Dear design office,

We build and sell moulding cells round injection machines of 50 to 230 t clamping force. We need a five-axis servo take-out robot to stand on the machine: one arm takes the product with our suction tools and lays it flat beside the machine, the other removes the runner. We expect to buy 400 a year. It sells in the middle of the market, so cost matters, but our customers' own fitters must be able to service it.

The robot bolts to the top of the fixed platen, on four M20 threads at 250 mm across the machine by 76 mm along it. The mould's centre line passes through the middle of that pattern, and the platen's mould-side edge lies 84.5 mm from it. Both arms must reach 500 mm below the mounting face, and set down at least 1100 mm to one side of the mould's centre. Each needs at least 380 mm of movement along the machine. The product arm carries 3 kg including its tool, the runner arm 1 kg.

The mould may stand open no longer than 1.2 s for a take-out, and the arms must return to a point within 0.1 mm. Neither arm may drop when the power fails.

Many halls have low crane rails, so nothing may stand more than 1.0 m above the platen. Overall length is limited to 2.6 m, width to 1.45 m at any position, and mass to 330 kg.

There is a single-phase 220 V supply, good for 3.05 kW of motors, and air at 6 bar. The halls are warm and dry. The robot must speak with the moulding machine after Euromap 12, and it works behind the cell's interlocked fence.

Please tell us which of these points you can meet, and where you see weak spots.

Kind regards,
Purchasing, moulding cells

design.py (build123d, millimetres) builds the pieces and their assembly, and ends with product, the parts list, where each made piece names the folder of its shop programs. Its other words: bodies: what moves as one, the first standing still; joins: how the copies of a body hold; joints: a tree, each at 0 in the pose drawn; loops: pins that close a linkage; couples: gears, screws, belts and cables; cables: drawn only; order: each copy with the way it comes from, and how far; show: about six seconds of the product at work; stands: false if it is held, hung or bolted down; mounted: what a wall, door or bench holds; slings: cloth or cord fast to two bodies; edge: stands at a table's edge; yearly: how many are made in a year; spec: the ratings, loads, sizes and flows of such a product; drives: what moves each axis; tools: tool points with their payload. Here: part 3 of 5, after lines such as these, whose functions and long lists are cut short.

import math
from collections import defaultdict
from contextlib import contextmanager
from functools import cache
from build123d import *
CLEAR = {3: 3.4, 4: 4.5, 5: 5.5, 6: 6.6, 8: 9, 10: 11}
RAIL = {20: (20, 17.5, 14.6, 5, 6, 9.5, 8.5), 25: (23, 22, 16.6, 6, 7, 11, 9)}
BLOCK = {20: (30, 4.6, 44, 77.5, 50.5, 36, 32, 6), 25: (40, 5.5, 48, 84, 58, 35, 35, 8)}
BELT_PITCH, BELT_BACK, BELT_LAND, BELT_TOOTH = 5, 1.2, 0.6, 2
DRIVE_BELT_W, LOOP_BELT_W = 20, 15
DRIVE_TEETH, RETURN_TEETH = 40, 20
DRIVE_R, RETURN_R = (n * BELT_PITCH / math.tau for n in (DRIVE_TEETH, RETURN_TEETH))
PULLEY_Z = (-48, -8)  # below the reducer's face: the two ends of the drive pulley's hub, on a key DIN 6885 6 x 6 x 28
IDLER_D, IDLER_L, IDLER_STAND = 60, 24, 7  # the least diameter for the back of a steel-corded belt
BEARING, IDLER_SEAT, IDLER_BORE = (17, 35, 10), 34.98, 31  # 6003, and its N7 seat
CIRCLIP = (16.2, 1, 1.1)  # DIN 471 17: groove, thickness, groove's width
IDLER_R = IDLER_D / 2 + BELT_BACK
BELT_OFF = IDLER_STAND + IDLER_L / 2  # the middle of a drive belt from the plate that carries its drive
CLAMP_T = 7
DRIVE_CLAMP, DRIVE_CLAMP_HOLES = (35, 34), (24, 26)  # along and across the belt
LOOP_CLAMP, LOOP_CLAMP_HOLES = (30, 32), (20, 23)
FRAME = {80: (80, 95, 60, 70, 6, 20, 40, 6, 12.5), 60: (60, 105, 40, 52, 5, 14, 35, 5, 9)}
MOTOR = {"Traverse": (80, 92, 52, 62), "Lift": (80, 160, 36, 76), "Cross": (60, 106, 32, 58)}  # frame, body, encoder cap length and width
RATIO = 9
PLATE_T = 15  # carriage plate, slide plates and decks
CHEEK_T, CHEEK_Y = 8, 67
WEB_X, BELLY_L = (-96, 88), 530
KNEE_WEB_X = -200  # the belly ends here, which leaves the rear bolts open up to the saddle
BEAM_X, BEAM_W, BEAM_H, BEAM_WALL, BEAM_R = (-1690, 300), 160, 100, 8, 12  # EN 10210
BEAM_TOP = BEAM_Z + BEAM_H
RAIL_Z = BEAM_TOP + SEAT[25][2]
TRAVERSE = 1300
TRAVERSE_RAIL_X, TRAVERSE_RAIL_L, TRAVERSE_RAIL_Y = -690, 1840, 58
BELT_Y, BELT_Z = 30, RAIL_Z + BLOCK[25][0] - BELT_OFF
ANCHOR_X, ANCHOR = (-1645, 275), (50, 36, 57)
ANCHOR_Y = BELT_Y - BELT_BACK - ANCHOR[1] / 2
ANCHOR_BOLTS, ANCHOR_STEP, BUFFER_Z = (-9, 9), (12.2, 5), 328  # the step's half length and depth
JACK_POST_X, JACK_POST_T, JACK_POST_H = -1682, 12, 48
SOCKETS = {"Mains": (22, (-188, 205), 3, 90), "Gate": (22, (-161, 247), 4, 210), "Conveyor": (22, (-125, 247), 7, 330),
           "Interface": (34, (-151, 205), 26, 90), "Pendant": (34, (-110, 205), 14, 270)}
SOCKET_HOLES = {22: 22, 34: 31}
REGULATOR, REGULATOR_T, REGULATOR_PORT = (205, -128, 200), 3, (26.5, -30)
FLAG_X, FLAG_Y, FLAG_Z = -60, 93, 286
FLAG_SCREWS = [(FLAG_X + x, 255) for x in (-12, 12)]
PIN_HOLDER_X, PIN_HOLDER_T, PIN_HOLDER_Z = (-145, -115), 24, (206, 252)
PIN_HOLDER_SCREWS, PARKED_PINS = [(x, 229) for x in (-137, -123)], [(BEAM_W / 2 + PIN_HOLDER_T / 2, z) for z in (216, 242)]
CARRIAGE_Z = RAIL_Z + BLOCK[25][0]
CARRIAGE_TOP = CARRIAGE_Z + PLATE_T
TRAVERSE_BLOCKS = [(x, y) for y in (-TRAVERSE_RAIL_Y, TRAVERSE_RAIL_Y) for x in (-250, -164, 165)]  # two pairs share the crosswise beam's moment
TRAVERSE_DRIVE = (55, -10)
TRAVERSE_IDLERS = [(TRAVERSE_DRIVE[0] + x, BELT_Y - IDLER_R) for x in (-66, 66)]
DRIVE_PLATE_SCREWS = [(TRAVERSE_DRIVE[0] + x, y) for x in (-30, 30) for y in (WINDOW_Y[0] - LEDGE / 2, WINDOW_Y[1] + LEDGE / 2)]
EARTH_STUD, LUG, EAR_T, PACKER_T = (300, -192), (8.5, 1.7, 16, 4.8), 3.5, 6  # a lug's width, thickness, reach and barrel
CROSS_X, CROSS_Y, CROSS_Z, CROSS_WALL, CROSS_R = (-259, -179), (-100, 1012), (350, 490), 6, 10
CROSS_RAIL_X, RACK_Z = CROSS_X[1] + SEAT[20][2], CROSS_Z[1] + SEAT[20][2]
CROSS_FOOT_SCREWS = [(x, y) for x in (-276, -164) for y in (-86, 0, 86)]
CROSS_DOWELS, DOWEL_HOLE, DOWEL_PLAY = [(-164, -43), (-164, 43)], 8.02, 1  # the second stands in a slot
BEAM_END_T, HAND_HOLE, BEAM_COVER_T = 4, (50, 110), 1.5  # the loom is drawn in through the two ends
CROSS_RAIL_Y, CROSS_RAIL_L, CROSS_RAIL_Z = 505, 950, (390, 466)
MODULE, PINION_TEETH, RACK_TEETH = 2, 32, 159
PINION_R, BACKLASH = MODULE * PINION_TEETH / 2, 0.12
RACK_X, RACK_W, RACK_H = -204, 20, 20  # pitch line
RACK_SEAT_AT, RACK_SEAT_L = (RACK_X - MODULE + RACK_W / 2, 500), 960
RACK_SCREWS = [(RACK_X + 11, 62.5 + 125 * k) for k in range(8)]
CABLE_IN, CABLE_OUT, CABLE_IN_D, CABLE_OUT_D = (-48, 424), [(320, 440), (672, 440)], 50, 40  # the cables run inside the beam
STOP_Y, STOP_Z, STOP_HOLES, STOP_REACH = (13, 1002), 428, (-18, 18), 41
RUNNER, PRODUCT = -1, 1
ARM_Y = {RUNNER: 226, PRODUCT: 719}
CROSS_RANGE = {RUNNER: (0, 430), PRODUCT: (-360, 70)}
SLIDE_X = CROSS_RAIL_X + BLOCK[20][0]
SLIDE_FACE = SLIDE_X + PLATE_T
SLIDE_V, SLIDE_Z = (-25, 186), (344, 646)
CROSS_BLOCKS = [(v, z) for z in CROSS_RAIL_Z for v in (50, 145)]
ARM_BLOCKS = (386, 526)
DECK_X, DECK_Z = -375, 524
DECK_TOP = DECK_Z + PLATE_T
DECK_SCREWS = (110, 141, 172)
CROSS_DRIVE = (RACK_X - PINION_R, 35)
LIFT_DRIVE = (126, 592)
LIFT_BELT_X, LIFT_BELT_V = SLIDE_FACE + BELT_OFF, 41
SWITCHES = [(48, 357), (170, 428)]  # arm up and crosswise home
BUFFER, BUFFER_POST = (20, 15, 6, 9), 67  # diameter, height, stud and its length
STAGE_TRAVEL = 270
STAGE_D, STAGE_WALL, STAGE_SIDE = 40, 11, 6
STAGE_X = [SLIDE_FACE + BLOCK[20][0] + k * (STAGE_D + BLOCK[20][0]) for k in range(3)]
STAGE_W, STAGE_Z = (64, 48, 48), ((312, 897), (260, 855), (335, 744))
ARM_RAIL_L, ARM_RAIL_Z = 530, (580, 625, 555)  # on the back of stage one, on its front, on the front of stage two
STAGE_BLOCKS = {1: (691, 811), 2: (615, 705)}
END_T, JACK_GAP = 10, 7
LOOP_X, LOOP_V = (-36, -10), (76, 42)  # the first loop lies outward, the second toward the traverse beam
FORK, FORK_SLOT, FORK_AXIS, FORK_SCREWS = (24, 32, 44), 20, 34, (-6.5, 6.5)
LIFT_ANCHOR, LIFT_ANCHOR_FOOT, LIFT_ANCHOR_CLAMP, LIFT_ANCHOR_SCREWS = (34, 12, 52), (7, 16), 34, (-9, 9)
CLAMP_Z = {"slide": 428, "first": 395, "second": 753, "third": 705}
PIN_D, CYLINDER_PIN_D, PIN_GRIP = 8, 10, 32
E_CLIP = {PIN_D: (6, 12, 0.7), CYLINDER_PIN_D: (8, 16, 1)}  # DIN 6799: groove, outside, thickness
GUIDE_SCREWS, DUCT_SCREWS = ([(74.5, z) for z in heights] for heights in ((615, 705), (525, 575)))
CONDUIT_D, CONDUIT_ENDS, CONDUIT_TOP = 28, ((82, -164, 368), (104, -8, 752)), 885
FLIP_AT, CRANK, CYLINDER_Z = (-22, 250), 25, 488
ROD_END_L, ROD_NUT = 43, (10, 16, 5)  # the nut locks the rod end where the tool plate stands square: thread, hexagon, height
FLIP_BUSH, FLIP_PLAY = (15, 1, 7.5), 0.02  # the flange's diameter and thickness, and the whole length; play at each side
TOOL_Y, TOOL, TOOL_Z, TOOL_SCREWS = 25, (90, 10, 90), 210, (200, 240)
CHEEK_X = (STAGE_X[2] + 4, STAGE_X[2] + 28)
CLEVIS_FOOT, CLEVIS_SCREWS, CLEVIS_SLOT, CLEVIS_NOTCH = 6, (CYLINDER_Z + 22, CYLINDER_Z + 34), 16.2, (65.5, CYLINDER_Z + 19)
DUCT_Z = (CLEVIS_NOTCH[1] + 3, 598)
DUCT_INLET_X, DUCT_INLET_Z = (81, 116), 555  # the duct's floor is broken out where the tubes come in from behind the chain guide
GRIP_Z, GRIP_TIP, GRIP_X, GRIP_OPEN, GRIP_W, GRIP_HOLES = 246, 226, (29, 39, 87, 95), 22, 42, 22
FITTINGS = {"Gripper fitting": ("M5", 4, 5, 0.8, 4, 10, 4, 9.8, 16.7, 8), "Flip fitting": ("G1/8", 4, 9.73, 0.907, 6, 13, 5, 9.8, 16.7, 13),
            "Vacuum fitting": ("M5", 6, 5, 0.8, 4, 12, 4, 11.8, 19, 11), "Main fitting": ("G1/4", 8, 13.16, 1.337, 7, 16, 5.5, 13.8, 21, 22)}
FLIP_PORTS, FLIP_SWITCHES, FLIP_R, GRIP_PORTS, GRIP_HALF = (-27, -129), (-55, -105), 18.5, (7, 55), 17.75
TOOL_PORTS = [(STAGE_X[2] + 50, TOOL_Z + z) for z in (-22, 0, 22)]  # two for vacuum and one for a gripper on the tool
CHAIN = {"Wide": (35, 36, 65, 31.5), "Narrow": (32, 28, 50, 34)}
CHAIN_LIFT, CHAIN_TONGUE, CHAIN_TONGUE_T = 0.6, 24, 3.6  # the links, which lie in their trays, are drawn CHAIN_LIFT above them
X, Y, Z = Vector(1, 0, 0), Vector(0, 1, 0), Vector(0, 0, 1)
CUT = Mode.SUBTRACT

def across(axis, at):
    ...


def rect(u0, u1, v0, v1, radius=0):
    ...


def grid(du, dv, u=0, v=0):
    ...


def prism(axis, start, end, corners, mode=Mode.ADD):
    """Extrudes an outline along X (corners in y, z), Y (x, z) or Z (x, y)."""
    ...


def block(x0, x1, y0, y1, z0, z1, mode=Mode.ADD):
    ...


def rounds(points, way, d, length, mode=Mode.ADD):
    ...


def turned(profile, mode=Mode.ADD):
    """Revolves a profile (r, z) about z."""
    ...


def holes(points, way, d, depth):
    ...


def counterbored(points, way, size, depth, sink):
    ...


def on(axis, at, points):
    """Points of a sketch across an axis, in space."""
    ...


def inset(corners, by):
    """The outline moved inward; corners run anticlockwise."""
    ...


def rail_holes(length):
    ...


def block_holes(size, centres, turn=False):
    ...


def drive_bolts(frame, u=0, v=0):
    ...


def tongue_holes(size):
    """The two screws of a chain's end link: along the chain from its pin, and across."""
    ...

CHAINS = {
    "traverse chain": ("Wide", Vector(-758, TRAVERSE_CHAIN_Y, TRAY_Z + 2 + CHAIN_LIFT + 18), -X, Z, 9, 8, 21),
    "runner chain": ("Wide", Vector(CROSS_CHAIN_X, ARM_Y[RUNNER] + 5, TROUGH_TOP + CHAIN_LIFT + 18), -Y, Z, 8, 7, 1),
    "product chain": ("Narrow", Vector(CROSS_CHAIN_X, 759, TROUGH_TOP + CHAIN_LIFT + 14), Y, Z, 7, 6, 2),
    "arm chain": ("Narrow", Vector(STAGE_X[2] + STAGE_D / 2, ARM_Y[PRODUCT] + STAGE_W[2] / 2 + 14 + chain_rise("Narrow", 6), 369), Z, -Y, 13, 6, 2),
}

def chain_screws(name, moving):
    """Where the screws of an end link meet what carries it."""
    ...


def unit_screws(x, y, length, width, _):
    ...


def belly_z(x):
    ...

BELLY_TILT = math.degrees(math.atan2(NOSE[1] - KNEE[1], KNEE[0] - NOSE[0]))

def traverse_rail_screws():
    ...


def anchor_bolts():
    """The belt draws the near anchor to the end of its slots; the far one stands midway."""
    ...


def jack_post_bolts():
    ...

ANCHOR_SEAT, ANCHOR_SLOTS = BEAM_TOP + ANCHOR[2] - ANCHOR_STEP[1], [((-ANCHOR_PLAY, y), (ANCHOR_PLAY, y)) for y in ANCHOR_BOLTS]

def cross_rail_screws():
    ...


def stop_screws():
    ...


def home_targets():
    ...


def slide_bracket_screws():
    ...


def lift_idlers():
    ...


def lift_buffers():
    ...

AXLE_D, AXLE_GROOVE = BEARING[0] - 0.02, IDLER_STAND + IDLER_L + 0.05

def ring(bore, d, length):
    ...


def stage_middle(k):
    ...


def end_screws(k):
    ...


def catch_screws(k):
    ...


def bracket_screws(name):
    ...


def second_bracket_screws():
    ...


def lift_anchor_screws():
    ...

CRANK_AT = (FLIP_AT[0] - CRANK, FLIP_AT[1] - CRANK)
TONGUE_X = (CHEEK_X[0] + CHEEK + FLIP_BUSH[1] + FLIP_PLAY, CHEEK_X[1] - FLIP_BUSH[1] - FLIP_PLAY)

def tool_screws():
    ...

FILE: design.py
def make_e_clip(d):
    groove, outside, thick = E_CLIP[d]
    with BuildPart() as clip:
        turned(rect(groove / 2, outside / 2, 0, thick))
        block(0, outside, -0.433 * groove, 0.433 * groove, 0, thick, CUT)
    return clip.part


def make_circlip():
    groove, thick, _ = CIRCLIP
    with BuildPart() as clip:
        turned(rect(groove / 2, groove / 2 + 2.3, 0, thick))
        rounds([(x, -9.4, 0) for x in (-2.8, 2.8)], Z, 3.4, thick)
        holes([(x, -9.4, 0) for x in (-2.8, 2.8)], Z, 1.7, thick)
        block(-1.3, 1.3, -groove, 0, 0, thick, CUT)
    return clip.part


def make_flanged_bush():
    flange, thick, length = FLIP_BUSH
    with BuildPart() as bush:
        turned([(PIN_D / 2, thick - length), (5, thick - length), (5, 0), (flange / 2, 0), (flange / 2, thick), (PIN_D / 2, thick)])
    return bush.part


def make_rod(d, length):
    with BuildPart() as rod:
        turned([(0, 0), (0.4 * d, 0), (d / 2, 0.1 * d), (d / 2, length - 0.1 * d), (0.4 * d, length), (0, length)])
    return rod.part


def rail_section(size, play=0):
    width, height, waist = RAIL[size][:3]
    half = [(width / 2, 0), (width / 2, 0.28 * height), (waist / 2, 0.42 * height), (waist / 2, 0.62 * height), (width / 2, 0.74 * height),
            (width / 2, height - 1.4), (width / 2 - 1.4, height)]
    return inset(half + [(-y, z) for y, z in half[::-1]], -play)


def make_rail(size, length):
    height, _, _, hole, sunk, depth = RAIL[size][1:]
    with BuildPart() as rail:
        prism("X", -length / 2, length / 2, rail_section(size))
        holes([(x, 0, height) for x in rail_holes(length)], -Z, hole, height)
        holes([(x, 0, height) for x in rail_holes(length)], -Z, sunk, depth)
    return rail.part


def make_block(size):
    height, gap, width, length, steel, _, _, depth = BLOCK[size]
    with BuildPart() as piece:
        prism("X", -steel / 2, steel / 2, rect(-width / 2, width / 2, gap, height))
        prism("X", -length / 2, length / 2, rect(0.5 - width / 2, width / 2 - 0.5, gap + 0.2, height - 1, 2))
        prism("X", -length / 2, length / 2, rail_section(size, 0.04), CUT)
        holes(on("Z", height, block_holes(size, [(0, 0)])), -Z, RAIL[size][3], depth)
    return piece.part


def make_rack():
    pitch, slope = math.pi * MODULE, math.tan(math.radians(20))
    teeth = [(x, k * pitch + side * (pitch / 4 - x * slope)) for k in range(RACK_TEETH) for side, x in ((-1, -MODULE), (-1, 1.25 * MODULE), (1, 1.25 * MODULE), (1, -MODULE))]
    with BuildPart() as rack:
        prism("Z", 0, RACK_H, [(x, y + pitch / 2) for x, y in teeth] + [(-MODULE, RACK_TEETH * pitch), (RACK_W - MODULE, RACK_TEETH * pitch), (RACK_W - MODULE, 0), (-MODULE, 0)])
        counterbored([(x - RACK_X, y, RACK_H) for x, y in RACK_SCREWS], -Z, 5, RACK_H, 6)
    return rack.part


BELT_T = BELT_BACK + BELT_LAND


def belt_teeth(count, play=0):
    return [((k - (count - 1) / 2) * BELT_PITCH + side * (half + play), z) for k in range(count)
            for side, half, z in ((-1, 1.5, BELT_T), (-1, 0.8, BELT_T + BELT_TOOTH + play), (1, 0.8, BELT_T + BELT_TOOTH + play), (1, 1.5, BELT_T))]


def make_belt_run(span):
    """The standing run of a drive belt, from clamp to clamp."""
    count = round(span / BELT_PITCH) + 7
    end = count * BELT_PITCH / 2
    with BuildPart() as belt:
        prism("Y", -DRIVE_BELT_W / 2, DRIVE_BELT_W / 2, [(-end, 0), (-end, BELT_T), *belt_teeth(count), (end, BELT_T), (end, 0)])
    return belt.part


def make_belt_bight(idlers, pulley):
    """The bight of a drive belt, round the idlers and the pulley; x runs along the standing run."""
    centre = Vector(pulley)
    with BuildPart() as belt:  # without its teeth
        with BuildSketch(across("Z", -DRIVE_BELT_W / 2)):
            with BuildLine():
                ends = []
                for out in (BELT_BACK - 0.05, -BELT_LAND):
                    small, big, meets = IDLER_R - out, DRIVE_R + out, []
                    for x, hand in zip(idlers, (-1, 1)):
                        idler = Vector(x, IDLER_R)
                        toward = centre - idler
                        normal = toward.normalized().rotate(Axis.Z, hand * math.degrees(math.acos((small + big) / toward.length)))
                        start = idler + Vector(0, -small).rotate(Axis.Z, -hand * math.degrees(math.acos((IDLER_R - BELT_BACK - 0.3) / small)))
                        ThreePointArc(start, idler + (start - idler).rotate(Axis.Z, -hand * 15), idler + normal * small)
                        Line(idler + normal * small, centre - normal * big)
                        meets.append(centre - normal * big)
                        ends.append(start)
                    ThreePointArc(meets[0], centre + Y * big, meets[1])
                Line(ends[0], ends[2])
                Line(ends[1], ends[3])
            make_face()
        extrude(amount=DRIVE_BELT_W)
    return belt.part


def loop_span(k):
    return STAGE_Z[k][1] - STAGE_Z[k][0] - JACK_GAP - 2 * FORK_AXIS


def make_belt_loop(k):
    with BuildPart() as belt:  # without its teeth
        with BuildSketch(across("Y", -LOOP_BELT_W / 2)):
            SlotCenterPoint((0, loop_span(k) / 2), (0, 0), 2 * (RETURN_R + BELT_BACK))
            SlotCenterPoint((0, loop_span(k) / 2), (0, 0), 2 * (RETURN_R - BELT_LAND), mode=CUT)
        extrude(amount=LOOP_BELT_W, dir=Y)
    return belt.part


def make_belt_clamp(size, screws, belt, hole, lift):
    length, width = size
    with BuildPart() as clamp:
        block(-length / 2, length / 2, -width / 2, width / 2, -lift, BELT_T + CLAMP_T)
        floor = [(x, z + lift) for x, z in belt_teeth(round(length / BELT_PITCH), 0.1)]
        prism("Y", -belt / 2 - 0.2, belt / 2 + 0.2, [(-length, -1), (-length, BELT_T + lift), *floor, (length, BELT_T + lift), (length, -1)], CUT)
        holes(on("Z", -lift, grid(*screws)), Z, hole, 12)
    return clamp.part


def pulley_rim(teeth, width, middle, flange):
    r = teeth * BELT_PITCH / math.tau - BELT_LAND - 0.02
    z0, z1 = middle - width / 2, middle + width / 2
    turned(rect(0, r, z0, z1))
    with PolarLocations(r - 0.6, teeth) as grooves:
        points = [place.position + Z * z0 for place in grooves.locations]
    holes(points, Z, 3.1, width)
    rounds([(0, 0, z0 - 1), (0, 0, z1)], Z, flange, 1)


def make_drive_pulley():
    shaft, length, key, key_top = FRAME[80][5:]
    with BuildPart() as pulley:
        pulley_rim(DRIVE_TEETH, DRIVE_BELT_W + 1, -PLATE_T - BELT_OFF, 70)
        turned(rect(0, 20, *PULLEY_Z))
        holes([(0, 0, PULLEY_Z[0])], Z, shaft + 0.02, PULLEY_Z[1] - PULLEY_Z[0])
        holes([(0, 0, PULLEY_Z[0])], Z, 30, -PULLEY_Z[0] - length - 0.3)
        block(0, key_top + 0.3, -key / 2 - 0.01, key / 2 + 0.01, *PULLEY_Z, CUT)
    return pulley.part


def make_return_pulley():
    with BuildPart() as pulley:
        pulley_rim(RETURN_TEETH, LOOP_BELT_W + 2, 0, 36)
        holes([(0, 0, -10)], Z, 12.06, 20)
    return pulley.part


def make_return_sleeve():
    with BuildPart() as sleeve:
        turned([(4, -9.9), (7, -9.9), (7, -9.55), (6, -9.55), (6, 9.55), (7, 9.55), (7, 9.9), (4, 9.9)])
    return sleeve.part


# A servo gear motor stands on z = 0 with its shaft below; its plugs face +x.

def motor_sizes(kind):
    frame, body, cap, cap_w = MOTOR[kind]
    start = FRAME[frame][1]
    return frame, start, start + body, start + body + cap, cap_w


def stack(kind):
    """Where stator and magnets begin and end; behind them the lift motor has its brake."""
    _, start, end = motor_sizes(kind)[:3]
    return start + 20, end - (62 if kind == "Lift" else 14)


def octagon(width, corner):
    h = width / 2
    return [(h, corner - h), (h, h - corner), (h - corner, h), (corner - h, h), (-h, h - corner), (-h, corner - h), (corner - h, -h), (h - corner, -h)]


def make_reducer_case(kind):
    frame = MOTOR[kind][0]
    _, length, pilot, _, bolt = FRAME[frame][:5]
    with BuildPart() as case:
        prism("Z", 0, length, octagon(frame, 5))
        turned([(0, -4), (pilot / 2 - 0.5, -4), (pilot / 2 - 0.02, -3.5), (pilot / 2 - 0.02, 0), (0, 0)])
        turned([(0, -4), (frame * 0.15 + 0.05, -4), (frame * 0.15 + 0.05, 18), (frame * 0.35, 18), (frame * 0.35, length - 12), (10, length - 12), (10, length), (0, length)], CUT)
        holes(on("Z", 0, drive_bolts(frame)), Z, bolt, 14)
    return case.part


def make_reducer_output(kind):
    frame = MOTOR[kind][0]
    _, length, _, _, bolt, shaft, reach, key, key_top = FRAME[frame]
    collar = PULLEY_Z[1] if frame == 80 else -16
    with BuildPart() as output:  # shaft and planet carrier
        turned([(0, -reach), (shaft / 2 - 0.5, -reach), (shaft / 2, 0.5 - reach), (shaft / 2, collar), (frame * 0.15, collar), (frame * 0.15, 18.05),
                (frame * 0.33, 18.05), (frame * 0.33, length - 30), (6.5, length - 30), (6.5, length - 50), (0, length - 50)])
        block(0, key_top, -key / 2, key / 2, 2 - reach, collar - 2)
        holes([(0, 0, -reach)], Z, bolt, 16)
    return output.part


def make_motor_case(kind):
    frame, start, end, tail, cap = motor_sizes(kind)
    with BuildPart() as case:
        prism("Z", start, start + 10, octagon(frame, 5))
        prism("Z", start + 10, end, octagon(frame, frame / 6))
        prism("Z", end, tail, octagon(cap, cap / 6))
        for axis in "XY":  # cooling grooves
            for u in (-frame / 6, 0, frame / 6):
                for v in (-frame / 2, frame / 2):
                    prism("Z", start + 18, end - 6, rect(*((u - 1.5, u + 1.5, v - 1, v + 1) if axis == "X" else (v - 1, v + 1, u - 1.5, u + 1.5))), CUT)
        block(frame / 2 - 2, frame / 2 + 8, -11, 11, end - 32, end - 8)  # power and encoder plugs
        block(cap / 2 - 2, cap / 2 + 8, -9, 9, end + 6, end + 24)
        turned([(0, start), (7.55, start), (7.55, start + 12), (frame / 2 - 6, start + 12), (frame / 2 - 6, end - 8), (7.55, end - 8), (7.55, end),
                (cap / 2 - 5, end), (cap / 2 - 5, tail - 4), (0, tail - 4)], CUT)
    return case.part


def make_stator(kind):
    frame = MOTOR[kind][0]
    with BuildPart() as stator:
        turned(rect(frame / 4 + 0.4, frame / 2 - 6, *stack(kind)))
    return stator.part


def make_rotor(kind):
    (frame, start, end, _, _), (z0, z1) = motor_sizes(kind), stack(kind)
    with BuildPart() as rotor:  # it ends in the sun wheel
        turned([(0, start - 49), (6, start - 49), (6, start - 14), (7.5, start - 14), (7.5, start + 12.05), (11, start + 12.05), (11, z0), (frame / 4, z0), (frame / 4, z1),
                (11, z1), (11, end - 8.05), (7.5, end - 8.05), (7.5, end), (4, end), (4, end + 14), (0, end + 14)])
    return rotor.part


def make_encoder(kind):
    end = motor_sizes(kind)[2]
    with BuildPart() as encoder:
        turned([(8, end), (18, end), (18, end + 20), (0, end + 20), (0, end + 15), (4.3, end + 15), (4.3, end + 2), (8, end + 2)])
    return encoder.part


def make_brake():
    frame, _, end = motor_sizes("Lift")[:3]
    with BuildPart() as brake:
        turned(rect(11.3, frame / 2 - 8, end - 48, end - 8))
    return brake.part


def make_buffer(d, height, thread, stud):
    with BuildPart() as buffer:
        turned([(0, -stud), (thread / 2, -stud), (thread / 2, 0), (d / 2, 0), (d / 2, height, 4), (0, height)])
    return buffer.part


def make_switch(length):
    with BuildPart() as switch:  # it senses at z = 0
        turned([(0, 0), (5.2, 0), (5.2, 1), (6, 1), (6, length - 4), (4.5, length - 4), (4.5, length), (0, length)])
    return switch.part


def make_socket(name):
    d, _, contacts, key = SOCKETS[name]
    half, bore = SOCKET_HOLES[d] / 2 + 3.4, d - 3
    inner = contacts // 3 if contacts > 7 else 0
    with BuildPart() as socket:
        prism("Z", -4, 0, rect(-half, half, -half, half, 3))
        turned(rect(0, d / 2, -22, 2.5))
        holes([(0, 0, -8)], Z, bore, 12)
        rounds([Vector(bore / 2, 0, -8).rotate(Axis.Z, key)], Z, 2.4, 10.5)
        points = [Vector(r, 0, -8).rotate(Axis.Z, key + 360 * (k + 0.5) / count) for r, count in ((d / 2 - 6.5, contacts - inner), (5, inner)) for k in range(count)]
        if name == "Mains":
            rounds(points, Z, 3, 7)
        else:
            rounds([(0, 0, -8)], Z, bore - 4, 8)
            holes(points, Z, 1.6, 8)
        holes(on("Z", -4, grid(SOCKET_HOLES[d], SOCKET_HOLES[d])), Z, 3, 4)
    return socket.part


def make_unit(length, width, height):
    """A unit of the cabinet or the air panel: a case with cooling slots, a ledge for its terminals and two ears."""
    with BuildPart() as unit:
        prism("Z", 0, height, rect(-length / 2, length / 2, -width / 2, width / 2, 2))
        block(-length / 2, length / 2, -width / 2 - 10, width / 2 + 10, 0, EAR_T)
        holes(on("Z", 0, unit_screws(0, 0, length, width, 0)), Z, CLEAR[4], EAR_T)
        block(-length / 2, 12 - length / 2, -width, width, 0.75 * height, height, CUT)
        for k in range(int(width // 14)):
            y = (k + 0.5 - width // 14 / 2) * 12
            block(length / 2 - min(30, length / 5), length / 2, y - 3, y + 3, 8, height, CUT)
    return unit.part


def make_display():
    with BuildPart() as display:
        prism("Z", 0, 22, rect(-15, 15, -15, 15, 2))
        turned(rect(2, 4.8, -9, 0))
        holes([(k, k, 0) for k in (-10, 10)], Z, 3, 6)
    return display.part


def make_display_face():
    with BuildPart() as face:
        prism("Z", 22, 24, rect(-11, 11, -8, 12, 1.5))
    return face.part


def make_buzzer():
    with BuildPart() as buzzer:
        turned([(0, -38), (11, -38), (11, 0), (15, 0), (15, 14, 6), (0, 14)])
    return buzzer.part


def make_regulator(part):
    """The filter-regulator hangs from z = 0, with its gauge toward -y."""
    with BuildPart() as piece:
        if part == "body":
            prism("Z", -64, 0, rect(-26.5, 26.5, -26.5, 26.5, 5))
            turned(rect(0, 21, 0, 14))
            for way in (X, -X):
                holes([way * REGULATOR_PORT[0] + Z * REGULATOR_PORT[1]], -way, 13.16, 12)  # G1/4
            holes([(0, 0, 14)], -Z, 10, 14)
            holes([(0, -26.5, -30)], Y, 10, 10)
        elif part == "knob":
            turned([(0, 2), (5, 2), (5, 14), (19, 14), (19, 50), (17, 56, 2), (0, 56)])
        elif part == "bowl":
            turned([(0, -64), (24, -64), (24, -76), (22, -76), (22, -140, 12), (4, -140), (4, -130), (0, -130)])
            prism("Y", -28, -20, rect(-6, 6, -96, -70, 2))  # the bowl's latch
        elif part == "drain":
            turned([(0, -132), (4, -132), (4, -140), (8, -140), (8, -156), (4, -156), (4, -166), (0, -166)])
        else:
            prism("Y", -40.5, -26.5, rect(-19, 19, -49, -11, 5))
            rounds([(0, -26.5, -30)], Y, 10, 8)
            holes([(0, -40.5, -30)], Y, 30, 2)
    return piece.part


def make_duct():
    side = -STAGE_W[2] / 2
    with BuildPart() as duct:
        block(66, 124, side - 22, side, *DUCT_Z)
        block(68, 122, side - 22, side - 2, *DUCT_Z, CUT)
        block(*DUCT_INLET_X, side - 2, side, DUCT_INLET_Z, DUCT_Z[1], CUT)
        for z in range(DUCT_Z[0] + 6, DUCT_Z[1] - 4, 10):
            block(66, 124, side - 22, side - 6, z, z + 4, CUT)
        holes(on("Y", side, DUCT_SCREWS), -Y, CLEAR[4], 2)
    return duct.part


def make_conduit_gland():
    with BuildPart() as gland:
        turned([(9, -12), (12.5, -12), (12.5, 0), (17, 0), (17, 24), (CONDUIT_D / 2, 24), (CONDUIT_D / 2, 6), (9, 6)])
    return gland.part


def conduit_arch():
    """The middle of the arch, the way from there to the moving end, and the radius."""
    a, b = (Vector(p[0], p[1], 0) for p in CONDUIT_ENDS)
    r = (b - a).length / 2
    return (a + b) / 2 + Z * (CONDUIT_TOP - CONDUIT_D / 2 - r), (b - a).normalized(), r


def make_conduit():
    centre, way, r = conduit_arch()
    a, b = (Vector(p) for p in CONDUIT_ENDS)
    with BuildPart() as conduit:
        with BuildLine() as line:
            Line(a, centre - way * r)
            ThreePointArc(centre - way * r, centre + Z * r, centre + way * r)
            Line(centre + way * r, b)
        path = Wire(line.edges())
        path = path if (path @ 0 - a).length < 1 else Wire(path.wrapped.Reversed())
        with BuildSketch(Plane(a)):
            Circle(CONDUIT_D / 2 - 1.5)
            Circle(CONDUIT_D / 2 - 3, mode=CUT)
        sweep(path=path)
        count = round(path.length / 8)
        add([Plane(path @ t, z_dir=path % t).location * Pos(0, 0, -2) * ring(CONDUIT_D - 4.5, CONDUIT_D, 4) for t in ((k + 0.5) / count for k in range(count))])
    return conduit.part


def make_link(size, kind="link"):
    """A chain link from its pin hole at the origin to its pins at one pitch; it curls toward +z. "start" has only pins, at the origin, and "end" only holes."""
    pitch, height, width, angle = CHAIN[size]
    h, w, disc, pin = height / 2, width / 2, height / 2 - 4, height / 3.6
    shut, open_ = (h * math.tan(math.radians(a / 2)) for a in (0.9, angle))
    x0 = -pitch if kind == "start" else 0
    tail = [(x0, h), (x0, -h)] if kind == "start" else [(2.4 * open_, h), (0.05, 0), (1.6 * open_, -h)] if kind == "end" else [(open_, h), (0.05, 0), (shut + 0.05, -h)]
    head = [(pitch, -h), (pitch, h)] if kind == "end" else [(x0 + pitch - shut - 0.05, -h), (x0 + pitch - 0.05, 0), (x0 + pitch - open_, h)]
    with BuildPart() as link:
        prism("Y", -w, w, tail + head)
        block(x0 - 1, x0 + pitch + 1, 6 - w, w - 6, 3 - h, h - 3, CUT)
        for x in (x0, x0 + pitch)[kind == "start":2 - (kind == "end")]:
            block(x - 0.13 * pitch, x + 0.13 * pitch, 6 - w, w - 6, -h, h, CUT)
        for way in (Y, -Y):
            if kind != "start":
                holes([way * (w - 6)], way, 2 * disc + 0.4, 3.1)
                rounds([way * (w - 2.9)], way, 2 * disc, 2.9)
                holes([way * (w - 2.9)], way, pin + 0.2, 2.9)
            if kind != "end":
                centre = X * (x0 + pitch)
                holes([centre + way * (w - 3.1)], way, 2 * disc + 0.4, 3.1)
                rounds([centre + way * (w - 6)], way, 2 * disc, 2.9)
                rounds([centre + way * (w - 3.1)], way, pin, 3.1)
        if kind != "link":
            way = -1 if kind == "start" else 1
            z = -h - CHAIN_LIFT if kind == "start" else -h if size == "Narrow" else h - CHAIN_TONGUE_T
            block(way * pitch * 0.6, way * (pitch + CHAIN_TONGUE), -w, w, z, z + CHAIN_TONGUE_T)
            holes([(way * x, y, z) for x, y in tongue_holes(size)], Z, CLEAR[5], CHAIN_TONGUE_T)
            for y in (-6, 0, 6):  # the comb for cable ties
                block(way * (pitch + CHAIN_TONGUE - 8), way * (pitch + CHAIN_TONGUE), y - 1.5, y + 1.5, z, z + CHAIN_TONGUE_T, CUT)
    return link.part


def make_flip_cylinder():
    with BuildPart() as body:  # round body, 32 x 50; the rear pivot is the origin
        turned([(0, -15), (FLIP_R, -15), (FLIP_R, -39), (17.5, -39), (17.5, -117), (FLIP_R, -117), (FLIP_R, -141), (12, -141), (12, -155), (6.03, -155),
                (6.03, -117), (16, -117), (16, -51), (0, -51)])
        with BuildSketch(across("X", -8)):
            Circle(12)
            Rectangle(22, 15, align=(Align.CENTER, Align.MAX))
            Circle(CYLINDER_PIN_D / 2, mode=CUT)
        extrude(amount=16)
        holes([(FLIP_R, 0, z) for z in FLIP_PORTS], -X, 9.73, 7)  # G1/8
        for z in FLIP_SWITCHES:  # the two position switches on their bands
            turned(rect(17.3, 18.1, z - 3, z + 3))
            block(-3, 3, -24, -17.3, z - 7, z + 7)
    return body.part


def make_flip_rod():
    with BuildPart() as rod:
        turned([(0, -101), (15.97, -101), (15.97, -117), (6, -117), (6, -213), (5, -213), (5, -235), (0, -235)])
    return rod.part

def make_rod_end():
    with BuildPart() as eye:
        turned([(5, ROD_END_L), (9, ROD_END_L), (9, 37), (7.5, 37), (7.5, 15), (0, 12), (0, 23), (5, 23)])
        prism("X", -5.25, 5.25, rect(-7, 7, 6, 17))
        rounds([(-5.25, 0, 0)], X, 28, 10.5)
        rounds([(-7, 0, 0)], X, 12.9, 14)
        holes([(-7, 0, 0)], X, CYLINDER_PIN_D, 14)
    return eye.part


def make_grip_cylinder():
    with BuildPart() as body:  # ISO 21287, 20 x 25; the rod leaves at z = 0 toward -z
        prism("Z", 0, 62, rect(-GRIP_HALF, GRIP_HALF, -GRIP_HALF, GRIP_HALF, 4))
        turned([(0, 0), (5.03, 0), (5.03, 12), (10, 12), (10, 50), (0, 50)], CUT)
        holes(on("Z", 0, grid(GRIP_HOLES, GRIP_HOLES)), Z, 4.3, 62)
        holes([(GRIP_HALF, 0, z) for z in GRIP_PORTS], -X, 5, 5)
    return body.part


def make_grip_rod():
    with BuildPart() as rod:
        turned([(0, -24), (3.3, -24), (4, -23.3), (4, -8), (5, -8), (5, 35), (9.97, 35), (9.97, 48), (0, 48)])
    return rod.part


# ---------------------------------------------------------------- putting it together

places, bodies, screw_kinds = defaultdict(list), defaultdict(list, frame=[]), {}
joins, joints, loops, couples, drives, order = [], [], [], [], [], []
benches = [order]


def at(point, z=Z, x=None, y=None):
    return Location(Plane(point, x_dir=y.cross(z) if y else x, z_dir=z))


def listed(vector):
    return [round(n, 4) for n in Vector(vector)]


def copy_of(piece, body, spot):
    places[piece].append(spot)
    bodies[body].append(f"{piece}-{len(places[piece])}")
    return bodies[body][-1]


def step(copies, way=None, travel=60, **words):
    benches[-1].append({"put": list(copies), **({"from": listed(way), "travel": travel} if way else {}), **words})
    return copies


def put(piece, body, spots, way=None, travel=60, **words):
    """Places copies of a piece on a body, and lists the step that brings them from way."""
    return step([copy_of(piece, body, spot) for spot in (spots if isinstance(spots, list) else [spots])], way, travel, **words)


def screws(size, length, points, way, body, head="Cap", deep=0):
    """Screws whose heads bear at the points and whose shanks run along way."""
    name = f"{head} screw M{size}x{length}"
    screw_kinds[name] = (head, size, length)
    return put(name, body, [at(p, -way) for p in points], -way, length + deep + 2)


def join(kind, these, those):
    joins.extend([a, b, kind] for a in these for b in those)


def clinch(sheet, body, points, way, size=5):
    join("press", put(f"Clinch nut M{size}", body, [at(p, way) for p in points], way, 8), sheet)


def fittings(name, body, points, way):
    """Screws push-in fittings into their ports. Returns their mouths."""
    put(name, body, [at(p, way) for p in points], way, 10)
    return [p + way * FITTINGS[name][8] for p in points]


def earth(body, point, way, sheet, *leads):
    """A screw through the sheet where it is masked from paint, with a lug toward each lead and a lock washer under the nut. Returns the lugs' mouths."""
    screws(5, 16, [point], way, body)
    seat, mouths = Vector(point) + way * sheet, []
    for lead in leads:
        put("Earth lug", body, at(seat, way, lead), way, 20)
        mouths.append(seat + lead * LUG[2] + way * LUG[3] / 2)
        seat += way * LUG[1]
    put("Lock washer", body, at(seat, way), way, 20)
    put("Nut M5", body, at(seat + way * 1.2, way, leads[0]), way, 20)
    return mouths


@contextmanager
def bench(name, way, travel):
    benches.append([])
    yield
    order.append({"group": name, "steps": benches.pop()})
    step(["@" + name], way, travel)


def joint(name, kind, base, moves, point, axis, span=None, **words):
    joints.append({"name": name, "type": kind, "on": base, "moves": moves, "at": listed(point), "axis": listed(axis), **({"range": list(span)} if span else {}), **words})


def wheel(name, base, point, axis):
    joint(name, "hinge", base, name, point, axis)
    return name


def gear_motor(kind, axis, body, spot, turn=0, brake=False):
    """A gear motor with its screws. Returns the body of its output, and that output's place."""
    frame, point, up = MOTOR[kind][0], spot.position, Plane(spot).z_dir
    output, rotor, shaft = wheel(f"{axis} output", body, point, up), wheel(f"{axis} rotor", body, point, up), spot * Rot(0, 0, turn)
    parts = {part: copy_of(f"{kind} {part}", {"reducer output": output, "rotor": rotor}.get(part, body), shaft if part == "reducer output" else spot)
             for part in ["reducer case", "reducer output", "motor case", "stator", "rotor", "encoder"] + ["brake"] * brake}
    step(list(parts.values()), up, 60)
    bolt, sink = (6, 6.5) if frame == 80 else (5, 6)
    screws(bolt, 20, [(spot * Pos(x, y, sink - PLATE_T)).position for x, y in drive_bolts(frame)], up, body)
    couples.append({"follows": rotor, "drive": output, "ratio": RATIO, "between": [parts["rotor"], parts["reducer output"]], "unit": True})
    force = 640 if frame == 80 else 340
    drives.append({"joint": axis, "by": [parts["stator"], parts["rotor"]], "rated": force, "peak": 3 * force, "speed": 1110, "brake": brake})
    return output, shaft


def on_shaft(piece, output, shaft, frame):
    """The pulley or pinion on its key, held by washer and end screw."""
    up, reach = Plane(shaft).z_dir, FRAME[frame][6] + 3.3
    wheel_ = put(piece, output, shaft, -up, 40)
    put("Pulley washer" if frame == 80 else "Pinion washer", output, shaft * Pos(0, 0, -reach), -up, 20)
    screws(FRAME[frame][4], 16, [shaft.position - up * reach], up, output)
    return wheel_[0]


def idlers(axis, body, points, way):
    rollers = []
    for k, point in enumerate(points, 1):
        spot, name = at(point + way * IDLER_STAND, way), wheel(f"{axis} idler {k}", body, point, way)
        axle = put("Idler axle", body, at(point, way), way, 20)
        with bench(name, way, 40):
            rollers += put("Idler", name, spot)
            for z, side in ((0, -1), (IDLER_L - BEARING[2], 1)):
                rings = step([copy_of("Bearing outer ring", name, spot * Pos(0, 0, z)), copy_of("Bearing inner ring", body, spot * Pos(0, 0, z))], way * side, 15)
                join("press", rings[:1], rollers[-1:])
                if side < 0:
                    put("Idler spacer", body, spot * Pos(0, 0, BEARING[2]), way, 25)
        join("snap", put("Circlip", body, at(point + way * AXLE_GROOVE, way), way, 8), axle)
    return rollers


def drive_belt(name, axis, run, bight, hand, rollers):
    # One open belt, drawn as a standing run and a bight that travels along it; its clamps are tightened once it lies in them
    belt = step([copy_of(f"{name} belt run", *run), copy_of(f"{name} belt bight", *bight)], in_place="threaded")
    couples.append({"follows": f"{axis} output", "drive": axis, "ratio": hand * 360 / (DRIVE_TEETH * BELT_PITCH), "cable": True})
    couples.extend({"follows": f"{axis} idler {k}", "drive": axis, "between": [roller, belt[0]], "friction": True} for k, roller in enumerate(rollers, 1))
    return belt


def pin(body, point, way, d=PIN_D):
    """A pin from its head at the point, with its clip."""
    piece, clip = ("Pin", "E-clip") if d == PIN_D else ("Cylinder pin", "Large E-clip")
    copy = put(piece, body, at(point, way), -way, 40)
    spot = at(point + way * (PIN_GRIP + 0.12), way, x=Z)
    join("snap", put(clip, body, spot, -Z, E_CLIP[d][1]), copy)


def switch(piece, body, tip, way, plate):
    """An inductive switch that looks along way, locked by a nut whose near face lies at plate."""
    put(piece, body, at(tip, -way), -way, 60)
    put("Switch nut", body, at(*plate), plate[1], 45)


def chain_angles(name, shift=0):
    """How far each pin is bent when the bend has rolled on by so many whole or half links."""
    before, bend, after = CHAINS[name][4:]
    start, arc = math.floor(before + shift), [180 / bend] * bend
    if shift % 1:  # one more pin shares the bend, which keeps its height
        angle = min((180 / bend + k / 1000 for k in range(3000)),
                    key=lambda a: abs(math.sin(math.radians(bend * a / 2)) / math.sin(math.radians(a / 2)) - 1 / math.tan(math.pi / 2 / bend)))
        arc = [90 - (bend - 1) * angle / 2, *[angle] * (bend - 1), 90 - (bend - 1) * angle / 2]
    return ([0] * start + arc + [0] * (before + after))[:before + bend + after]


def chain_pins(name):
    """Each pin's place, with x along the next link and z toward the inside of the bend."""
    size, first, way, curl = CHAINS[name][:4]
    spot, pins = at(first, curl, way), []
    for angle in chain_angles(name):
        pins.append(spot * Rot(0, -angle, 0))
        spot = pins[-1] * Pos(CHAIN[size][0], 0, 0)
    return pins


def chain_end_link(name, body):
    size, _, _, curl = CHAINS[name][:4]
    inward = curl * (1 if size == "Narrow" else -1)
    put(f"{size} chain end", body, chain_pins(name)[-1], -inward, 8)
    screws(5, 16 if name == "traverse chain" else 10, [p - inward * CHAIN_TONGUE_T for p in chain_screws(name, True)], inward, body, "Button")


# Pedestal and beam
foot = put("Foot", "frame", Pos())
cheeks = put("Cheek", "frame", Pos(0, CHEEK_Y, 0), Z, 20)
webs = put("Web", "frame", [Pos(x, 0, 0) for x in WEB_X], -Y, 150)
belly = put("Belly", "frame", Pos(KNEE_WEB_X - CHEEK_T * math.sin(math.radians(BELLY_TILT)), 0, belly_z(KNEE_WEB_X)) * Rot(0, BELLY_TILT, 0), -Y, 150)
knee = put("Knee web", "frame", Pos(), -Y, 150)
cheeks = cheeks + put("Cheek", "frame", Pos(0, -CHEEK_Y - CHEEK_T, 0), -Y, 20)
saddle = put("Saddle", "frame", Pos(), Z, 20)
join("weld", cheeks, foot + webs + belly + knee + saddle)
join("weld", webs, foot)
beam = put("Traverse beam", "frame", Pos(), Z, 20)
seats = [at((TRAVERSE_RAIL_X, side * TRAVERSE_RAIL_Y, BEAM_TOP), Z, X * side) for side in (-1, 1)]
join("weld", beam, saddle + put("Traverse seat", "frame", seats, Z, 20) + put("Short traverse seat", "frame", seats, Z, 20))
put("Traverse rail", "frame", [Pos(TRAVERSE_RAIL_X, y, RAIL_Z) for y in (-TRAVERSE_RAIL_Y, TRAVERSE_RAIL_Y)], Z, 30)
screws(6, 25, on("Z", RAIL_Z + RAIL[25][1] - RAIL[25][6], traverse_rail_screws()), -Z, "frame")
for k, travel in enumerate((530, 440, 120)):
    put("Traverse block", "carriage", [Pos(x, y, RAIL_Z) for x, y in TRAVERSE_BLOCKS[k::3]], X, travel)
put("Home flag", "frame", Pos(), Y, 20)
screws(5, 10, on("Y", BEAM_W / 2 + 2, FLAG_SCREWS), -Y, "frame", "Button")
put("Pin holder", "frame", Pos(), Y, 20)
screws(5, 25, on("Y", BEAM_W / 2 + PIN_HOLDER_T - 6, PIN_HOLDER_SCREWS), -Y, "frame")
put("Locking pin", "frame", [at(p, -X) for p in on("X", PIN_HOLDER_X[0], PARKED_PINS)], -X, 20)

# Carriage and traverse drive
joint("traverse", "slide", "frame", "carriage", (0, 0, RAIL_Z + 15), X, (-TRAVERSE, 0))
with bench("carriage", Z, 80):
    plate = put("Carriage plate", "carriage", Pos())
    join("press", put("Dowel", "carriage", [Pos(x, y, CARRIAGE_TOP - 14) for x, y in CROSS_DOWELS], Z, 20), plate)
    rollers = idlers("traverse", "carriage", on("Z", CARRIAGE_Z, TRAVERSE_IDLERS), -Z)
screws(6, 16, on("Z", CARRIAGE_TOP - 6.5, block_holes(25, TRAVERSE_BLOCKS)), -Z, "carriage")
with bench("traverse drive", Z, 80):
    put("Drive plate", "carriage", Pos())
    on_shaft("Drive pulley", *gear_motor("Traverse", "traverse", "carriage", Pos(*TRAVERSE_DRIVE, CARRIAGE_TOP)), 80)
screws(6, 14, on("Z", CARRIAGE_TOP, DRIVE_PLATE_SCREWS), -Z, "carriage")
switch("Long switch", "carriage", Vector(FLAG_X, FLAG_Y, FLAG_Z + 2.5), -Z, (Vector(FLAG_X, FLAG_Y, CARRIAGE_TOP), Z))
put("Belt anchor", "frame", [Pos(x, ANCHOR_Y, 0) for x in ANCHOR_X], Z, 60)
put("Washer M8", "frame", [Pos(x, y, ANCHOR_SEAT) for x, y in anchor_bolts()], Z, 15)
screws(8, 65, on("Z", ANCHOR_SEAT + 1.6, anchor_bolts()), -Z, "frame", "Button")
belt = drive_belt("Traverse", "traverse", ("frame", at((sum(ANCHOR_X) / 2, BELT_Y - BELT_BACK, BELT_Z), Y, X)), ("carriage", at((0, BELT_Y, BELT_Z), -Z, X)), -1, rollers)
join("clamp", put("Drive belt clamp", "frame", [at((x, BELT_Y - BELT_BACK, BELT_Z), Y, X) for x in ANCHOR_X], Y, 8), belt[:1])
screws(4, 40, [p for x in ANCHOR_X for p in on("Y", ANCHOR_Y - ANCHOR[1] / 2 + 4.2, grid(*DRIVE_CLAMP_HOLES, x, BELT_Z))], Y, "frame")
put("Jack post", "frame", Pos(JACK_POST_X, ANCHOR_Y, 0), Z, 60)
screws(6, 55, on("Z", BEAM_TOP + JACK_POST_H, jack_post_bolts()), -Z, "frame")
screws(6, 30, [(JACK_POST_X - JACK_POST_T / 2, ANCHOR_Y, BELT_Z)], X, "frame")
put("Buffer", "frame", at((ANCHOR_X[0] + ANCHOR[0] / 2, ANCHOR_Y, BUFFER_Z), X), X, 12)
put("Buffer", "frame", at((ANCHOR_X[1] - ANCHOR[0] / 2, ANCHOR_Y, BUFFER_Z), -X), -X, 7)

# Crosswise beam
with bench("crosswise beam", Z, 30):
    beam = put("Cross beam", "carriage", Pos())
    join("weld", beam, put("Cross foot", "carriage", Pos(), -Z, 20) + put("Beam end", "carriage", Pos(0, CROSS_Y[0] - BEAM_END_T, 0), -Y, 20) + put("Beam end", "carriage", Pos(0, CROSS_Y[1], 0), Y, 20))
    join("weld", beam, put("Cross seat", "carriage", [at((CROSS_X[1], CROSS_RAIL_Y, z), X, Y) for z in CROSS_RAIL_Z], X, 20) + put("Rack seat", "carriage", at((*RACK_SEAT_AT, CROSS_Z[1]), Z, Y), Z, 20))
screws(10, 25, on("Z", CROSS_Z[0], CROSS_FOOT_SCREWS), -Z, "carriage")
put("Large grommet", "carriage", at((CROSS_X[1], *CABLE_IN), X), X, 12)
put("Small grommet", "carriage", [at(p, -X) for p in on("X", CROSS_X[0], CABLE_OUT)], -X, 12)
put("Cross rail", "carriage", [at((CROSS_RAIL_X, CROSS_RAIL_Y, z), X, Y) for z in CROSS_RAIL_Z], X, 25)
screws(5, 20, on("X", CROSS_RAIL_X + RAIL[20][1] - RAIL[20][6], cross_rail_screws()), -X, "carriage")
screws(8, 10, on("X", CROSS_X[1], home_targets()), -X, "carriage")
rack = put("Rack", "carriage", Pos(RACK_X, 0, RACK_Z), Z, 30)
screws(5, 25, on("Z", RACK_Z + RACK_H - 6, RACK_SCREWS), -Z, "carriage")


def cross_stop(k):
    way = Y * (1 - 2 * k)
    put("Stop block", "carriage", Pos(CROSS_X[1], STOP_Y[k], STOP_Z), X, 60)
    screws(8, 30, on("X", CROSS_X[1] + 22, stop_screws()[2 * k:2 * k + 2]), -X, "carriage")
    return at(Vector(CROSS_X[1] + STOP_REACH, STOP_Y[k], STOP_Z) + way * 10, way), way


ARM, lift_clamps, lift_rollers = {RUNNER: "runner", PRODUCT: "product"}, defaultdict(list), {}


def telescope(side):
    """The slide with its three stages and their belts, as it is built on the bench."""
    arm, home, out = ARM[side], Pos(0, ARM_Y[side], 0), Y * side
    slide, *stages = (f"{arm} {name}" for name in ("slide", "stage 1", "stage 2", "stage 3"))

    def spots(axis, level, points):  # points with v in place of y
        return [Vector(p.X, ARM_Y[side] + side * p.Y, p.Z) for p in on(axis, level, points)]

    def plain(axis, level, points):
        return [p + home.position for p in on(axis, level, points)]

    def handed(z):
        return home * Pos(0, 0, z) * Rot(90 - 90 * side, 0, 0)

    def rail(x, z, way, body):
        put("Arm rail", body, at((x, ARM_Y[side], z), way, Z), way, 25)
        screws(5, 20, plain("X", x + way.X * (RAIL[20][1] - RAIL[20][6]), [(0, z + k) for k in rail_holes(ARM_RAIL_L)]), -way, body)

    put(f"{arm.title()} slide plate", slide, home)
    put("Arm block", slide, [at((STAGE_X[0], ARM_Y[side], z), -X, Z) for z in ARM_BLOCKS], X, 30)
    screws(5, 14, plain("X", SLIDE_X + 6, block_holes(20, [(0, z) for z in ARM_BLOCKS], True)), X, slide)
    put("Cross block", slide, [at(p, X, Y) for p in spots("X", CROSS_RAIL_X, CROSS_BLOCKS)], -X, 30)
    screws(5, 14, spots("X", SLIDE_FACE - 6, block_holes(20, CROSS_BLOCKS)), -X, slide)
    lift_rollers[side] = idlers(f"{arm} lift", slide, spots("X", SLIDE_FACE, lift_idlers()), X)
    put("Slide bracket", slide, handed(CLAMP_Z["slide"]), X, 30)
    screws(5, 20, spots("X", SLIDE_X + 6, slide_bracket_screws()), X, slide)
    for point, way, tip in zip(spots("X", SLIDE_X, SWITCHES), (X, -X), (PLATE_T + 0.5, -24)):
        switch("Short switch", slide, point + X * tip, way, (point, -X))
    for point, way in lift_buffers():
        put("Lift buffer", slide, home * at(point, way), way, 15)
    for k, (piece, body, travel) in enumerate(zip(("First stage", "Second stage", "Third stage"), stages, (270, 240, 250))):
        with bench(body, Z, travel):
            put(piece, body, home)
            if k == 0:
                rail(STAGE_X[0], ARM_RAIL_Z[0], -X, body)
            else:
                put("Arm block", body, [at((STAGE_X[k] - BLOCK[20][0], ARM_Y[side], z), X, Z) for z in STAGE_BLOCKS[k]], -X, 30)
                screws(5, 16, plain("X", STAGE_X[k] + STAGE_WALL, block_holes(20, [(0, z) for z in STAGE_BLOCKS[k]], True)), -X, body)
            if k < 2:
                rail(STAGE_X[k] + STAGE_D, ARM_RAIL_Z[k + 1], X, body)
                put("Rail catch", body, home * Pos(STAGE_X[k] + STAGE_D, 0, catch_screws(k)[0][1]), X, 25)
                screws(5, 20, plain("X", STAGE_X[k] + STAGE_D + RAIL[20][1] - 6.5, catch_screws(k)), -X, body)
    for name, body, k in (("first", stages[0], 0), ("third", stages[2], 2)):
        put(f"{name.title()} bracket", body, home * Pos(0, 0, CLAMP_Z[name]), -Y, 40)
        screws(5, 20, plain("Y", -STAGE_W[k] / 2 - 12, bracket_screws(name)), Y, body)

    def clamp(body, k, run, z):
        way, y = X * -run, ARM_Y[side] + (side, -1)[k] * LOOP_V[k]
        spot = at((LOOP_X[k] + run * (RETURN_R + BELT_BACK), y, z), way, Z)
        put("Loop belt clamp", body, spot, way, 8)
        screws(4, 16, [(spot * Pos(u, v, BELT_T + CLAMP_T)).position for u, v in grid(*LOOP_CLAMP_HOLES)], -way, body)

    for k in (1, 0):
        body, (z0, z1), away = stages[k], STAGE_Z[k], (out, -Y)[k]
        centre, pulleys = Vector(LOOP_X[k], ARM_Y[side], 0) + away * LOOP_V[k], []
        for z, up, gap, end in ((z0, -1, 0, "lower"), (z1, 1, JACK_GAP, "upper")):
            hand, way = side * up, Z * up
            piece = "Product end plate" if k and side == PRODUCT else f"{'Right' if hand > 0 else 'Left'} {'runner' if k else 'first'} end plate"
            turn = Rot() if up > 0 else Pos(2 * LOOP_X[1], 0, 0) * Rot(0, 180, 0) if piece == "Product end plate" else Rot(180, 0, 0)
            level, base = z + up * (END_T - 5.5), z - up * gap
            axle = centre + Z * (base - up * FORK_AXIS)
            name = wheel(f"{body} {end} pulley", body, axle, away)
            with bench(f"{body} {end} end", way, 70):
                put("Fork", body, at(centre + Z * base, -way, X))
                pulleys += step([copy_of("Return pulley", name, at(axle, away)), copy_of("Return pulley sleeve", body, at(axle, away))], -way, 40)[:1]
                pin(body, axle - away * PIN_GRIP / 2, away)
                bolts = [centre + X * x for x in FORK_SCREWS]
                with bench(f"{body} {end} plate", way, 30):
                    put(piece, body, home * Pos(0, 0, z) * turn)
                    if gap:
                        screws(5, 25, [p + Z * level for p in bolts], -way, body)
                        put("Nut M5", body, [at(p + Z * z, -way, Y) for p in bolts], -way, 25)
                    if k == 0:  # the drive belt is tensioned at the lower end, the loop at the upper
                        anchor = at((LIFT_BELT_X, ARM_Y[side] + side * (LIFT_BELT_V + BELT_BACK), z - up * (JACK_GAP - gap)), -way, y=out)
                        if not gap:
                            screws(5, 20, spots("Z", level, lift_anchor_screws()), -way, body)
                            put("Nut M5", body, [at(p, -way, Y) for p in spots("Z", z, lift_anchor_screws())], -way, 25)
                        put("Lift anchor", body, anchor, -way, 25)
                        if gap:
                            screws(5, 14, spots("Z", level, lift_anchor_screws()), -way, body)
                        seat = anchor.position - way * LIFT_ANCHOR_CLAMP
                        lift_clamps[side] += put("Drive belt clamp", body, at(seat, -out, Z), -out, 20)
                        screws(4, 20, [seat + out * LIFT_ANCHOR[1] + Vector(x, 0, dz) for dz, x in grid(*DRIVE_CLAMP_HOLES)], -out, body)
                if not gap:
                    screws(5, 16, [p + Z * level for p in bolts], -way, body)
            screws(5, 16, plain("Z", level, end_screws(k)), -way, body)
        # The endless belt is laid round each pulley before its fork is pinned, and is not threaded in afterwards
        belt = put(("First", "Second")[k] + " belt loop", body, Pos(centre + Z * (z0 + FORK_AXIS)), in_place="threaded")
        couples.append({"follows": f"{body} lower pulley", "drive": f"{body} upper pulley", "between": pulleys, "belt": belt[0]})
        if k == 0:
            put("Second bracket", stages[1], handed(CLAMP_Z["second"]), out, 80)
            screws(5, 14, spots("Y", STAGE_W[1] / 2 + 8, second_bracket_screws()), -out, stages[1])
        clamp((slide, stages[0])[k], k, -1, CLAMP_Z[("slide", "first")[k]])
        clamp(stages[k + 1], k, 1, CLAMP_Z[("second", "third")[k]])


def arm_drives(side):
    arm, home, out = ARM[side], Pos(0, ARM_Y[side], 0), Y * side
    slide, first, lift = f"{arm} slide", f"{arm} stage 1", f"{arm} lift"
    y = ARM_Y[side] + side * CROSS_DRIVE[1]
    with bench(f"{arm} deck", Z, 150):
        put(f"{arm.title()} deck", slide, home)
        chain_end_link(f"{arm} chain", slide)
        phase = -math.degrees((y - math.pi * MODULE / 2) / PINION_R) % (360 / PINION_TEETH)
        output, shaft = gear_motor("Cross", f"{arm} crosswise", slide, at((CROSS_DRIVE[0], y, DECK_TOP), Z, -X), phase)
        couples.append({"follows": output, "drive": f"{arm} crosswise", "ratio": -math.degrees(1 / PINION_R), "between": [on_shaft("Pinion", output, shaft, 60), rack[0]]})
    put("Deck shim", slide, home * Pos(0, 0, DECK_Z + PLATE_T / 2) * Rot(90 - 90 * side, 0, 0), Z, 140)
    screws(5, 20, [(SLIDE_FACE - 6, ARM_Y[side] + side * v, DECK_Z + PLATE_T / 2) for v in DECK_SCREWS], -X, slide)
    on_shaft("Drive pulley", *gear_motor("Lift", lift, slide, at((SLIDE_X, ARM_Y[side] + side * LIFT_DRIVE[0], LIFT_DRIVE[1]), -X, Z), brake=True), 80)
    back = Vector(LIFT_BELT_X, ARM_Y[side] + side * (LIFT_BELT_V + BELT_BACK), 0)
    belt = drive_belt("Lift", lift, (first, at(back + Z * sum(LIFT_CLAMPS) / 2, -out, Z)), (slide, at(back - out * BELT_BACK, Z.cross(out), Z)), -side, lift_rollers[side])
    join("clamp", lift_clamps[side], belt[:1])


LIFT_CLAMPS = (STAGE_Z[0][0] + JACK_GAP + LIFT_ANCHOR_CLAMP, STAGE_Z[0][1] - LIFT_ANCHOR_CLAMP)
spot, way = cross_stop(0)
put("Buffer", "carriage", spot, way, 12)
for side, arm in ARM.items():
    joint(f"{arm} crosswise", "slide", "carriage", f"{arm} slide", (CROSS_RAIL_X, ARM_Y[side], STOP_Z), Y, CROSS_RANGE[side],
          **({"after": {"product crosswise": CROSS_RANGE[PRODUCT][1]}} if side == RUNNER else {}))
    for k, base in enumerate((f"{arm} slide", f"{arm} stage 1", f"{arm} stage 2")):
        name = f"{arm} lift" if k == 0 else f"{arm} stage {k + 1}"
        joint(name, "slide", base, f"{arm} stage {k + 1}", (STAGE_X[k] - 15, ARM_Y[side], ARM_RAIL_Z[k]), Z, (-STAGE_TRAVEL, 0))
        if k:
            couples.append({"follows": name, "drive": f"{arm} lift" if k == 1 else f"{arm} stage 2", "ratio": 1, "cable": True})
    with bench(f"{arm} arm", Y, CROSS_Y[1] - ARM_Y[side] + 220):
        telescope(side)
        if side == PRODUCT:
            edge = Vector(SLIDE_X + PLATE_T / 2, ARM_Y[side] + SLIDE_V[0], STOP_Z)
            put("Buffer post", "product slide", at(edge, -Y), -Y, 12)
            put("Buffer", "product slide", at(edge - Y * BUFFER_POST, -Y), -Y, 12)
spot, way = cross_stop(1)
put("Buffer", "carriage", spot, way, 12)
for side in ARM:
    arm_drives(side)

# Wrist
home, third, middle = Pos(0, ARM_Y[PRODUCT], 0), "product stage 3", stage_middle(2)
pivot, crank, hang = (Vector(middle, ARM_Y[PRODUCT] + y, z) for y, z in (FLIP_AT, CRANK_AT, (CRANK_AT[0], CYLINDER_Z)))
wrist_post = put("Wrist post", third, home, -Z, 30)
screws(5, 20, [p + home.position for p in on("Z", STAGE_Z[2][0] - END_T, end_screws(2))], Z, third)
for x, way in zip(TONGUE_X, (-X, X)):
    join("press", put("Flanged bush", third, at((x, pivot.Y, pivot.Z), way), way, 15), wrist_post)
with bench("wrist", -Z, 60):
    put("Tool plate", "wrist", home)
    put("Wrist cheek", "wrist", [home * Pos(x, 0, 0) for x in CHEEK_X], -Y, 20)
    screws(4, 16, [p + home.position for p in on("Y", TOOL_Y + TOOL[1] - 4.5, tool_screws())], -Y, "wrist")
    ports = on("Y", ARM_Y[PRODUCT] + TOOL_Y, TOOL_PORTS)
    tool_ports = fittings("Vacuum fitting", "wrist", ports[:2], -Y) + fittings("Gripper fitting", "wrist", ports[2:], -Y)
pin("wrist", pivot + X * PIN_GRIP / 2, -X)
put("Clevis", third, home, -Y, 20)
screws(5, 12, [(middle, ARM_Y[PRODUCT] - STAGE_W[2] / 2 - CLEVIS_FOOT, z) for z in CLEVIS_SCREWS], Y, third)
with bench("flip cylinder", -Y, 60):
    flip = step([copy_of("Flip cylinder", "flip cylinder", Pos(hang)), copy_of("Flip rod", "flip rod", Pos(hang))])
    put("Rod nut", "flip rod", Pos(crank + Z * ROD_END_L), -Z, 25)
    put("Rod end", "flip rod", Pos(crank), -Z, 25)
    flip_ports = fittings("Flip fitting", "flip cylinder", [hang + (FLIP_R, 0, z) for z in FLIP_PORTS], X)
pin(third, hang + X * PIN_GRIP / 2, -X, CYLINDER_PIN_D)
pin("wrist", crank + X * PIN_GRIP / 2, -X, CYLINDER_PIN_D)
joint("flip", "hinge", third, "wrist", pivot, X, (-90, 0))
joint("flip cylinder", "hinge", third, "flip cylinder", hang, X, (-4, 1))
joint("flip rod", "slide", "flip cylinder", "flip rod", hang - Z * 130, Z, (0, 2 * CRANK))
loops.append({"between": ["flip rod", "wrist"], "at": listed(crank), "axis": [1, 0, 0]})
drives.append({"joint": "flip", "by": flip, "rated": 10, "peak": 12, "speed": 225})  # at 5 and 6 bar

# Runner gripper
home, third = Pos(0, ARM_Y[RUNNER], 0), "runner stage 3"
